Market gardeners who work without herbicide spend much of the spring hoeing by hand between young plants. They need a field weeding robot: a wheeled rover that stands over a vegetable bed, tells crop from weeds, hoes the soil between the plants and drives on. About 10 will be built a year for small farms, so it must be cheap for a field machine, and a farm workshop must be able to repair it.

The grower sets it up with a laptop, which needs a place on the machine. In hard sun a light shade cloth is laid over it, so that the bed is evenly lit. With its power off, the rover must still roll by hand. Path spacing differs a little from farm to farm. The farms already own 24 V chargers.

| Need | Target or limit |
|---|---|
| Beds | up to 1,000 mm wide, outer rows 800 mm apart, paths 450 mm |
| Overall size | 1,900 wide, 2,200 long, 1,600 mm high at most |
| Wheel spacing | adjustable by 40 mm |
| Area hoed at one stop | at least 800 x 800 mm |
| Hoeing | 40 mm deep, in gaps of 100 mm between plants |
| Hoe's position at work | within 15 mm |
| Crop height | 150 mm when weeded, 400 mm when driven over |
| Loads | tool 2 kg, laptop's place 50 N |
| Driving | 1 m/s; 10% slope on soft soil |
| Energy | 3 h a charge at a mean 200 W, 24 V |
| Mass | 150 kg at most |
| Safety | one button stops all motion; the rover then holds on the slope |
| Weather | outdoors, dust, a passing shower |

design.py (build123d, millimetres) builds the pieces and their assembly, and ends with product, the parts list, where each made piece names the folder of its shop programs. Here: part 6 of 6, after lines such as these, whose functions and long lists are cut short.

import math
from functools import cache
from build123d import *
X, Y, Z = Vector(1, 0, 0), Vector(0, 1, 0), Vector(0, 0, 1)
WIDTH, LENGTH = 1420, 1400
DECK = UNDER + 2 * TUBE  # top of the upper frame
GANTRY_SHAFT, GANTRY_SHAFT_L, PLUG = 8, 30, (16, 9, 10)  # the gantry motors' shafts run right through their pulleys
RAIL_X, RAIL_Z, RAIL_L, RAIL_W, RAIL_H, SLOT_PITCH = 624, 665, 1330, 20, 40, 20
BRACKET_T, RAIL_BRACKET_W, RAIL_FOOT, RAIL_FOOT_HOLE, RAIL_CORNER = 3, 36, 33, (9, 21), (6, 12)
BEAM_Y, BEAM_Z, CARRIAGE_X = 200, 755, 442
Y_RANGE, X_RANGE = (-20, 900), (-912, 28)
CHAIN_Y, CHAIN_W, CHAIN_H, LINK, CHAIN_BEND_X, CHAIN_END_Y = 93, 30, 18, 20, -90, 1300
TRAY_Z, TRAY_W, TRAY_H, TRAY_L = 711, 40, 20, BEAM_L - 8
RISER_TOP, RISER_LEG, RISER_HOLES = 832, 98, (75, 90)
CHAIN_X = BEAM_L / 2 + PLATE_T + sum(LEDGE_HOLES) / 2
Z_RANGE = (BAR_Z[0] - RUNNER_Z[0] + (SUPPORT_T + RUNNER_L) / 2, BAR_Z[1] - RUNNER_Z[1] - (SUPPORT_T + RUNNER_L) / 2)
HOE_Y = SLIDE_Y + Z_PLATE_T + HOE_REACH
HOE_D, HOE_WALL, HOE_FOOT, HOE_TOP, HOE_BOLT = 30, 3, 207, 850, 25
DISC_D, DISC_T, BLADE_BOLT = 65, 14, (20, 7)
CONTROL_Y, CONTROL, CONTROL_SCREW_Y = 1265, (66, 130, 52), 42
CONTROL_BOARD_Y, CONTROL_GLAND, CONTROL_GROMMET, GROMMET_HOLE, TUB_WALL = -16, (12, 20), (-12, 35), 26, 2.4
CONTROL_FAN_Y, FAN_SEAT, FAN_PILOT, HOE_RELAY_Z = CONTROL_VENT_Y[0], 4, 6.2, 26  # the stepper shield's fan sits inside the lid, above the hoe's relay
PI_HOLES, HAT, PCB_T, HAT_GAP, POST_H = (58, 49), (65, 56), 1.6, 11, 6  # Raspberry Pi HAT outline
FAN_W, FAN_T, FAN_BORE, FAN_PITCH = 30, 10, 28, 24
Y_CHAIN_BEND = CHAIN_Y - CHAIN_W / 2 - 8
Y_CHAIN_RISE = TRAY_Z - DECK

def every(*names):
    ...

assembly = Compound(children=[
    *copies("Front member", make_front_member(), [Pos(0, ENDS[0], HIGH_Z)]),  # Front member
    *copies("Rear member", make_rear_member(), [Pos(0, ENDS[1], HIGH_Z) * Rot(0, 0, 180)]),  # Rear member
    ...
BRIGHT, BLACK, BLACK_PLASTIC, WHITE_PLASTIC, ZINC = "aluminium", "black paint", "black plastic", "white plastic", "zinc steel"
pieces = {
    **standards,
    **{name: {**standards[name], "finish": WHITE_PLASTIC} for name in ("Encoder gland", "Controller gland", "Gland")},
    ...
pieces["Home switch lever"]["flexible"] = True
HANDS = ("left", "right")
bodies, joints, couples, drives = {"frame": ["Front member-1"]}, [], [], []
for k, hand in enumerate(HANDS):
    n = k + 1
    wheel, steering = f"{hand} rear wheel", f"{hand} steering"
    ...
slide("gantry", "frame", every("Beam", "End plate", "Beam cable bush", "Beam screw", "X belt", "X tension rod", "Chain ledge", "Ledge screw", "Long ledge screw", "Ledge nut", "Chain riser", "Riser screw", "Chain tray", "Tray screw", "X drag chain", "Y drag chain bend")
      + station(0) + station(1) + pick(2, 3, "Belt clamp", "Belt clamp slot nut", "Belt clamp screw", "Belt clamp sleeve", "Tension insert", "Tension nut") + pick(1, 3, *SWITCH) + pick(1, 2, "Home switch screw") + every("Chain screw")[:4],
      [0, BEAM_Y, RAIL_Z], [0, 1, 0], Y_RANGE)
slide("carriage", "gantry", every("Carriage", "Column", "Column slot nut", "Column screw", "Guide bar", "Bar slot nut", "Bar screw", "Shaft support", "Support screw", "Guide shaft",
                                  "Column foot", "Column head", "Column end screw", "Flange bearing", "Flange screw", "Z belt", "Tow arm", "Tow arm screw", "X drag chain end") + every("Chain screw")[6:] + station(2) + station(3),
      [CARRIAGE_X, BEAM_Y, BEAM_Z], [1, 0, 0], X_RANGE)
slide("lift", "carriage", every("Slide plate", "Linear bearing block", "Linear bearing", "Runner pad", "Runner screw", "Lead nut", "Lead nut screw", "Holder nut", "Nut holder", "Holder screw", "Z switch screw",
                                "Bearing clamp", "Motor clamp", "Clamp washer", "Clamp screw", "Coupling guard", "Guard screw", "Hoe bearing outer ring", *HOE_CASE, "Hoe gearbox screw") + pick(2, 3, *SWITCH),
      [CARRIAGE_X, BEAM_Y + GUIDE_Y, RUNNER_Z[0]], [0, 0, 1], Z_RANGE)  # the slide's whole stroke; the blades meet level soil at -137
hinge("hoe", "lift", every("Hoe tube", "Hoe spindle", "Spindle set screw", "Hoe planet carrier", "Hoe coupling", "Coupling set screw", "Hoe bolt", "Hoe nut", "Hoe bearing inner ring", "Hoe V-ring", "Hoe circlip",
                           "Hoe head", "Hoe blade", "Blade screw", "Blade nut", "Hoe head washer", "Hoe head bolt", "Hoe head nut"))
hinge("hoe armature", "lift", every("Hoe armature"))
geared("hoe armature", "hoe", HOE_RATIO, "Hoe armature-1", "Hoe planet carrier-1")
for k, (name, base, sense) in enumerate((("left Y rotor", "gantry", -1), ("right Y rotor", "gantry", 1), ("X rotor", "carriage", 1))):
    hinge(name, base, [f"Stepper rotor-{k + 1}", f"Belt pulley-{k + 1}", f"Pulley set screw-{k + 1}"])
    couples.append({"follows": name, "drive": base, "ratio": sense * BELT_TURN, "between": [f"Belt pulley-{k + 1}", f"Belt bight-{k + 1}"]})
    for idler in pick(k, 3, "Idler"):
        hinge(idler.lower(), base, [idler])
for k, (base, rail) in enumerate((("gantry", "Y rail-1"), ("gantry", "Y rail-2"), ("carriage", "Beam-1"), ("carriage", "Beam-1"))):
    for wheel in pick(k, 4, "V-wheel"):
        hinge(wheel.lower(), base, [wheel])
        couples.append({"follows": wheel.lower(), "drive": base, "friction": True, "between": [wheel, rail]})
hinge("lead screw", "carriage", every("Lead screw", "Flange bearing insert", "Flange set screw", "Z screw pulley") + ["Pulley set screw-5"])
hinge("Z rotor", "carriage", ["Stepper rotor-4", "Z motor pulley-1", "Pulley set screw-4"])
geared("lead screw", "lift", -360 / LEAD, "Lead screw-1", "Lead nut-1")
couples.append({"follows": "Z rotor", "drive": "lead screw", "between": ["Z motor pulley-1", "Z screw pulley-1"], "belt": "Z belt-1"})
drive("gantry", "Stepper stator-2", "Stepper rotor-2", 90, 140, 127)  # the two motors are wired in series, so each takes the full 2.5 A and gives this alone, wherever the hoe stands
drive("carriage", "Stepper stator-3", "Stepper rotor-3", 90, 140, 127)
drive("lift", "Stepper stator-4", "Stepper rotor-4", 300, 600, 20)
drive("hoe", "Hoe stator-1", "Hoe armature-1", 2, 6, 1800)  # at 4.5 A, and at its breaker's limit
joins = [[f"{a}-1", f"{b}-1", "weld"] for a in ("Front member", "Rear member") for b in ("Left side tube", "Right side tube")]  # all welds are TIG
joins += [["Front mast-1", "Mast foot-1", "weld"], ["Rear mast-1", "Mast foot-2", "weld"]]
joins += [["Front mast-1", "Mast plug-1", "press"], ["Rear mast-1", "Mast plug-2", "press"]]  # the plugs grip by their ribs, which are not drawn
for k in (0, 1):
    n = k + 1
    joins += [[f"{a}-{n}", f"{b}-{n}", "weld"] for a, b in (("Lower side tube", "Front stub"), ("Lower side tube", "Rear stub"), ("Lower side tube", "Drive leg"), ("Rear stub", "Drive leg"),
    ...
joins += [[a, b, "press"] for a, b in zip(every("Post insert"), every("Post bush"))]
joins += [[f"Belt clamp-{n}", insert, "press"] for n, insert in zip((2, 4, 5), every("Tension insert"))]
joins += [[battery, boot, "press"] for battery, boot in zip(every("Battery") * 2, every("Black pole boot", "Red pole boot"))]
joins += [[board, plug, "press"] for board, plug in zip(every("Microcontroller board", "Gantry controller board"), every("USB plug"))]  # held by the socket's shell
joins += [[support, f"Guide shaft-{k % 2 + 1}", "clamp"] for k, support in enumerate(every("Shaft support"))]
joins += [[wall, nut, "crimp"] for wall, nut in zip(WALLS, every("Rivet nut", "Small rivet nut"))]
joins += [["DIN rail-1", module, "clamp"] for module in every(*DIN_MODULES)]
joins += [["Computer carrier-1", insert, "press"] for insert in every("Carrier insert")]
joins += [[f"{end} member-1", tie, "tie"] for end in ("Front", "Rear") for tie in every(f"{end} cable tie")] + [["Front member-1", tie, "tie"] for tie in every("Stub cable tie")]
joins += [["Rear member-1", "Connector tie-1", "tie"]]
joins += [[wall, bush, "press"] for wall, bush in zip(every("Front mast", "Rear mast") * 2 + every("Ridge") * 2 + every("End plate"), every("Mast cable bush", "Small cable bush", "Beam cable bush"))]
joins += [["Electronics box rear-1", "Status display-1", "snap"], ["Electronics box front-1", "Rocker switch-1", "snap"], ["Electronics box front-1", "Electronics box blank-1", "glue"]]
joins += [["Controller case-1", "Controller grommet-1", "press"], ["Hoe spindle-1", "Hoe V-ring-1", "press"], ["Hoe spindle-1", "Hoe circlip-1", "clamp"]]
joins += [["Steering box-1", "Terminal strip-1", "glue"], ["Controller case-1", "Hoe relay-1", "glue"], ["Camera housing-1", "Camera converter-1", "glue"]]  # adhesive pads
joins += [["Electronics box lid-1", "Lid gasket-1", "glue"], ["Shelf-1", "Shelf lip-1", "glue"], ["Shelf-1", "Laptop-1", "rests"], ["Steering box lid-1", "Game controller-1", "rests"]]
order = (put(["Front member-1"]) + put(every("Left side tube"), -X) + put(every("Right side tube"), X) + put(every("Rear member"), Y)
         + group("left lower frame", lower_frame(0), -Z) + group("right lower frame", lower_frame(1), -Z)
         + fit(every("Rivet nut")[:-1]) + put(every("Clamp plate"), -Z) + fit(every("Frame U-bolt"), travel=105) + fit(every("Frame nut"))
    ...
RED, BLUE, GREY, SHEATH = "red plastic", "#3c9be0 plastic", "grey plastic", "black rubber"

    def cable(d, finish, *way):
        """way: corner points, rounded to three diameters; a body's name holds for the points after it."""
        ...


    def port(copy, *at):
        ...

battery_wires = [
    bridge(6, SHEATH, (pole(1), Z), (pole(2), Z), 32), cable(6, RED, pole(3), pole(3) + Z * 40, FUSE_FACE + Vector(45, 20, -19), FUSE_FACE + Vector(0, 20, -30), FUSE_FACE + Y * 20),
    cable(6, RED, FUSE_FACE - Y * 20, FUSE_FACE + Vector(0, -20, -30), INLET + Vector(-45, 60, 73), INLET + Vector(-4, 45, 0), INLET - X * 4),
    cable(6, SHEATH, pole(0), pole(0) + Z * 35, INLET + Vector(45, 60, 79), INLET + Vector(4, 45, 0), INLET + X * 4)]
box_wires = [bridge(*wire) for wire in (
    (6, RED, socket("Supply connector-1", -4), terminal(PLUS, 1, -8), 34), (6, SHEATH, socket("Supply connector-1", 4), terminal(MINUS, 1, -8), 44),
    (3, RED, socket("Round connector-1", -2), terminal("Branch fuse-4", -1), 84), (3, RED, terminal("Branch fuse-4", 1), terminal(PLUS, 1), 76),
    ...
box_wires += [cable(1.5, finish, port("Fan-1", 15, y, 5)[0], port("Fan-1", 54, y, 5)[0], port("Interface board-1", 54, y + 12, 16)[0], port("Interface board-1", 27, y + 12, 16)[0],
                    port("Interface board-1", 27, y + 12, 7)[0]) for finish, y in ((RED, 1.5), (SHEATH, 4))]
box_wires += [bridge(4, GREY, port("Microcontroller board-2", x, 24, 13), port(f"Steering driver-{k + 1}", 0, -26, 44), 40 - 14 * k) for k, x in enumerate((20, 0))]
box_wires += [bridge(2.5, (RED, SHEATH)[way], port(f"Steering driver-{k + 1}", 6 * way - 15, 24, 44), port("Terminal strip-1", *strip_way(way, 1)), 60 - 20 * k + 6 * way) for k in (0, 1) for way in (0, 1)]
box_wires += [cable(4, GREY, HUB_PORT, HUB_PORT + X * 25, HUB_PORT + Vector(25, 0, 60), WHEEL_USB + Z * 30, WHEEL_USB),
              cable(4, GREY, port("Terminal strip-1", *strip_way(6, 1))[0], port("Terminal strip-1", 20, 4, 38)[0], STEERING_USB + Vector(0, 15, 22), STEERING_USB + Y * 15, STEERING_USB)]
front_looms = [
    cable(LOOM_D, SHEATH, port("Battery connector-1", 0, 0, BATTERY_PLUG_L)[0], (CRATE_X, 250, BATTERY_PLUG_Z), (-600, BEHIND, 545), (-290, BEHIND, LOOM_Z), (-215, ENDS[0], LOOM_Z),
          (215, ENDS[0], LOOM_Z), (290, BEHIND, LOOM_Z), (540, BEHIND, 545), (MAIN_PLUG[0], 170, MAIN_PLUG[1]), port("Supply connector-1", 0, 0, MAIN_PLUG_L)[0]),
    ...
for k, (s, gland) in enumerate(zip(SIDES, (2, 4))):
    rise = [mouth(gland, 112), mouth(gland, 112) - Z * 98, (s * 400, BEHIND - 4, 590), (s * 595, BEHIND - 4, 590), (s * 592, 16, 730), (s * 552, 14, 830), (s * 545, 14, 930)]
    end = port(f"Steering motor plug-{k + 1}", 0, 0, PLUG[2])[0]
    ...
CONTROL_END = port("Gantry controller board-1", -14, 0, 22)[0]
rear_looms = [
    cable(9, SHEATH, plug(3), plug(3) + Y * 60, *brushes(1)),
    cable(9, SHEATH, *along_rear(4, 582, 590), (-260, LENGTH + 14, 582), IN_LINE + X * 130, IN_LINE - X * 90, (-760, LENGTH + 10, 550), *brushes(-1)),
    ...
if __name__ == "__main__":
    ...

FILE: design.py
    rear_looms += [cable(1.5, finish, port(f"Wheel encoder-{n}", 28, y, 5)[0], port(f"Wheel encoder-{n}", 30, y + 4, 5)[0], port(f"Wheel brake-{n}", 30, y + 17, 20)[0], port(f"Wheel brake-{n}", 22, y + 14, 14)[0])
                   for n in (1, 2) for finish, y in ((RED, 4), (SHEATH, 6))]

    def half_turn(centre, start, front, r):
        """Corners that lead a cable round a chain's bend."""
        return [Vector(centre) + (start * math.cos(t) + front * math.sin(t)) * r / math.cos(math.pi / 8) for t in (math.pi * (k + 0.5) / 4 for k in range(4))]

    def y_chain(lane, layer):
        x, r = CHAIN_X + lane, Y_CHAIN_RISE / 2 - layer
        z = DECK + CHAIN_H / 2 + layer
        start = CONTROL_END + Vector(lane, 0, CONTROL_GROMMET[0] + layer)
        return [start, start + Y * 112, (start.X + 20, LENGTH - 10, 715 + layer), (x, LENGTH - 30, 715 + layer), (x, LENGTH - 45, z), (x, CHAIN_END_Y - 40, z),
                "gantry", *half_turn((x, Y_CHAIN_BEND, z + r), -Z, -Y, r), (x, 135, z + 2 * r)]

    def x_chain(lane):
        y, z = CHAIN_Y + lane, TRAY_Z + BRACKET_T + CHAIN_H / 2
        r = (RISER_TOP + CHAIN_H / 2 - z) / 2
        return [(CHAIN_X + lane, y + 20, z + 2 * r), (CHAIN_X - 30, y, z + 2 * r), *half_turn((CHAIN_BEND_X, y, z + r), Z, -X, r), "carriage", (CARRIAGE_X - 45 + lane, y, z), (CARRIAGE_X - 45 + lane, 138, z + 15)]

    def into(copy, out=18):
        """The last two points of a lead that ends in this plug."""
        return [port(copy, 0, 0, PLUG[2] + more)[0] for more in (out, 0)]

    def past_fan(side, y):
        """From y in the controller's case along its side wall to one of the hoe relay's contact terminals."""
        return [port("Controller case-1", side * 28, along, 42)[0] for along in (y, CONTROL_FAN_Y - 8)] + [port("Hoe relay-1", side * 13.5, -4, 4)[0]]

    # The hoe's own core runs from the gland to the relay, and back to a free way of the shield's terminals; the motor's lead starts on that way and on 0 V.
    HOE_TERMINAL = port("Gantry controller board-1", -10, -17, 29)[0]
    control_wires = [
        cable(2.5, RED, port("Controller gland-1", 2, 3.5, -8)[0], *past_fan(1, 43)),
        cable(2.5, RED, HOE_TERMINAL, *past_fan(-1, HOE_TERMINAL.Y - CONTROL_Y)),
        cable(2.5, GREY, port("Gantry controller board-1", 27.5, 22, 13 + PCB_T / 2)[0], port("Hoe relay-1", 13.5, 6, 4)[0]),
        *[cable(1.5, finish, port("Fan-2", FAN_W / 2, y, FAN_T / 2)[0], port("Fan-2", 24, y, FAN_T / 2)[0], port("Gantry controller board-1", CONTROL_BOARD_Y - CONTROL_FAN_Y + y, 24, 13 + PCB_T)[0])
          for finish, y in ((RED, -1.5), (SHEATH, 1.5))]]

    Z_PIN = port("Home switch-3", -8, 6, 3.2)[0] + Vector(0, 1.6, -1.5)
    # The leads of the hoe motor and the Z switch hang free from the carriage's corner to the motor's top, in a loop that outlasts the lift's stroke.
    gantry_looms = [
        cable(4.5, SHEATH, *y_chain(9.4, 0), *into("Stepper plug-2")),
        cable(4.5, SHEATH, *y_chain(4.7, 0), (CHAIN_X, BEAM_Y, BEAM_Z), (-CHAIN_X, BEAM_Y, BEAM_Z), (-CHAIN_X - 10, BEAM_Y - 25, BEAM_Z - 20), *into("Stepper plug-1", 35)),
        cable(4.5, "#b8cc38 plastic", *y_chain(0, 0), *x_chain(0), (CARRIAGE_X - 85, 140, 760), *into("Stepper plug-3", 40)),
        cable(4.5, SHEATH, *y_chain(-4.7, 0), *x_chain(-4.7), (CARRIAGE_X - 130, 135, 800), (CARRIAGE_X - 100, 140, 915), *into("Stepper plug-4", 30)),
        cable(4.5, "#506478 plastic", *y_chain(-9.4, 0), *x_chain(-9.4), (CARRIAGE_X - 100, 145, 790), (CARRIAGE_X - 100, 260, 870),
              "lift", (CARRIAGE_X - 110, 325, 810), (CARRIAGE_X - 110, 370, 850), (CARRIAGE_X - 110, 370, 930), *into("Hoe motor plug-1", 30)),
        cable(2.5, WHITE_PLASTIC, *y_chain(3, 4.5), *x_chain(4.7), (CARRIAGE_X - 92, 150, 780), (CARRIAGE_X - 92, 260, 865),
              "lift", (CARRIAGE_X - 104, 335, 800), (CARRIAGE_X - 104, 400, 850), (CARRIAGE_X - 104, 400, 940), (CARRIAGE_X - 70, 355, 1012), (CARRIAGE_X - 80, Z_PIN.Y, 940), (CARRIAGE_X - 80, Z_PIN.Y, Z_PIN.Z), Z_PIN),
        cable(2.5, GREY, *y_chain(-3, 4.5), (CHAIN_X - 10, 170, 812), (600, 182, 812), port("Home switch-2", 8, 25, 3.2)[0], port("Home switch-2", 8, 6, 3.2)[0]),
        cable(2.5, GREY, CONTROL_END + Vector(6, 0, CONTROL_GROMMET[0] - 5), CONTROL_END + Vector(6, 96, CONTROL_GROMMET[0] - 5), (RAIL_X - 30, 1352, 615), (RAIL_X - 30, 1185, 615),
              (RAIL_X - 18, 1150, 640), (RAIL_X - 18, 105, 640), (RAIL_X - 18, 105, 702), port("Home switch-1", 8, 6, 3.2)[0])]

    # Rails
    #   Battery 24 V, 35 Ah, main fuse 80 A: two 12 V batteries in series, by 80 A connectors and the 2 x 16 mm2 lead to the distribution blocks; the charger's socket feeds the same blocks through branch fuse 4 (15 A), 10 A.
    #   Motor rail 24 V, 46 A rated and 77 A for seconds: from the blocks through the 100 A power relay; wheel fuse (50 A) to the wheel driver, branch fuse 1 (10 A) to the steering drivers,
    #   branch fuse 2 (10 A) to the gantry's shield, and the hoe's breaker (5 A) to its relay.
    #   Logic rail 24 V, 2.1 A: branch fuse 3 (5 A), rocker switch; feeds the brakes and the logic converter, and this the safety controller, USB hub, amplifier board and camera converter.
    #   5 V, 3 A from the amplifier board: main computer, interface board and its fan. 5 V, 2 A from the USB hub: microcontrollers, display, encoders, the hoe relay's coil and the shield's fan. 5 V, 2 A from the camera converter.
    # Loads; no round plug fits another's socket; a cable of several cores is drawn as one
    #   Two wheel motors, 14 A rated and limited to 25 A each: dual H-bridge, round connectors 3 and 4 (30 A), 2 x 4 mm2 black leads.
    #   Two wheel brakes, 0.4 A each: a relay output of the safety controller in series with the power relay's auxiliary contact, round connector 6, two cores of the blue leads.
    #   Two wheel encoders: wheel microcontroller, round connector 6, blue leads.
    #   Two steering motors, 2.8 A: a stepper driver each in the shelf box, by the corrugated conduits; their encoders reach its microcontroller in the same conduits.
    #   Shelf box: 24 V, USB and the stop contact share the eight cores of the link cable from round connector 2.
    #   Two Y motors (in series on one driver, squared against the front stops), X motor and Z motor, 2.5 A: gantry controller's shield, fed with 24 V and USB by round connector 5; 4 x 0.5 mm2 leads in the drag chains.
    #   Hoe motor, 4.5 A: relay in the controller's case, on the shield's spindle output, with a core of its own from the breaker, which holds a jammed hoe to 14 A and trips within seconds;
    #   2 x 1 mm2 lead in both drag chains. Three home switches: the shield's limit inputs.
    #   Camera: ribbon to its own computer; 24 V by round connector 7 and the blue lead through the rear mast and the ridge; pictures go by Wi-Fi.
    #   Stop button: its closed contact lies between an output of the safety controller and the power relay's coil, so pressing it cuts every motor and lets the brakes close; so does switching off.
    #   An input of the controller reads the coil's side of the contact, and after a stop the output stays off until the rocker switch is turned off and on.
    #   Safety controller and main computer: two optocouplers on the interface board.
    #   Two fans, 0.12 A each: the computer's on the interface board's two-way connector, the stepper shield's on its 5 V pins.
    cables = battery_wires + box_wires + front_looms + rear_looms + control_wires + gantry_looms

    product = {
        "name": "Agricultural field weeding robot",
        "yearly": 10,
        "pieces": pieces,
        "bodies": bodies,
        "joins": joins,
        "joints": joints,
        "couples": couples,
        "drives": drives,
        "stops": [{"joint": joint, "at": at, "between": between} for joint, at, between in (
            ("gantry", Y_RANGE[0], ["V-wheel-5", "Belt clamp-3"]), ("gantry", Y_RANGE[1], ["V-wheel-6", "Belt clamp-4"]),
            ("carriage", X_RANGE[0], ["V-wheel-9", "Belt clamp-5"]), ("carriage", X_RANGE[1], ["V-wheel-10", "Belt clamp-6"]),
            ("lift", Z_RANGE[0], ["Linear bearing block-1", "Shaft support-1"]), ("lift", Z_RANGE[1], ["Linear bearing block-3", "Shaft support-3"]))],
        "bends": [list(pair) for pair in zip(every("Home switch lever"), ("V-wheel-5", "V-wheel-10", "Column head-1"))],
        "rolls": {"along": [0, -1, 0], "wheels": [[f"{hand} {end} wheel", f"{end.title()} tyre-{k + 1}"] for end in ("rear", "front") for k, hand in enumerate(HANDS)]},
        "tools": [{"on": "Hoe head-1", "at": [CARRIAGE_X, BEAM_Y + HOE_Y, HOE_FOOT - DISC_T], "payload_kg": 2}],
        "digs": every("Hoe blade", "Hoe head", "Blade screw", "Blade nut", "Hoe head washer", "Hoe head bolt", "Hoe head nut", "Hoe tube"),
        "carries": [{"on": ["Shelf-1"], "newtons": 50}],
        "cables": cables,
        "order": order,
        "show": [
            {"move": {"gantry": 300, "carriage": -200}, "seconds": 0.9},
            {"move": {"lift": -135, "hoe": 720}, "seconds": 0.8},
            {"move": {"gantry": 700, "carriage": -420, "hoe": 2160}, "seconds": 1, "steady": True},
            {"move": {"gantry": 250, "carriage": -700, "hoe": 3600}, "seconds": 1, "steady": True},
            {"move": {"lift": 50, "hoe": 3960}, "seconds": 0.8},
            {"move": {"roll": 400, "gantry": 0, "carriage": 0}, "seconds": 1.2},
            {"move": {"left steering": 35, "right steering": 45}, "seconds": 0.9},
            {"move": {"left steering": 0, "right steering": 0}, "seconds": 0.6}],
        "spec": {"grams": 115000, "volts": 24, "watts": 200, "run_hours": 3, "use": "outdoor"},
    }
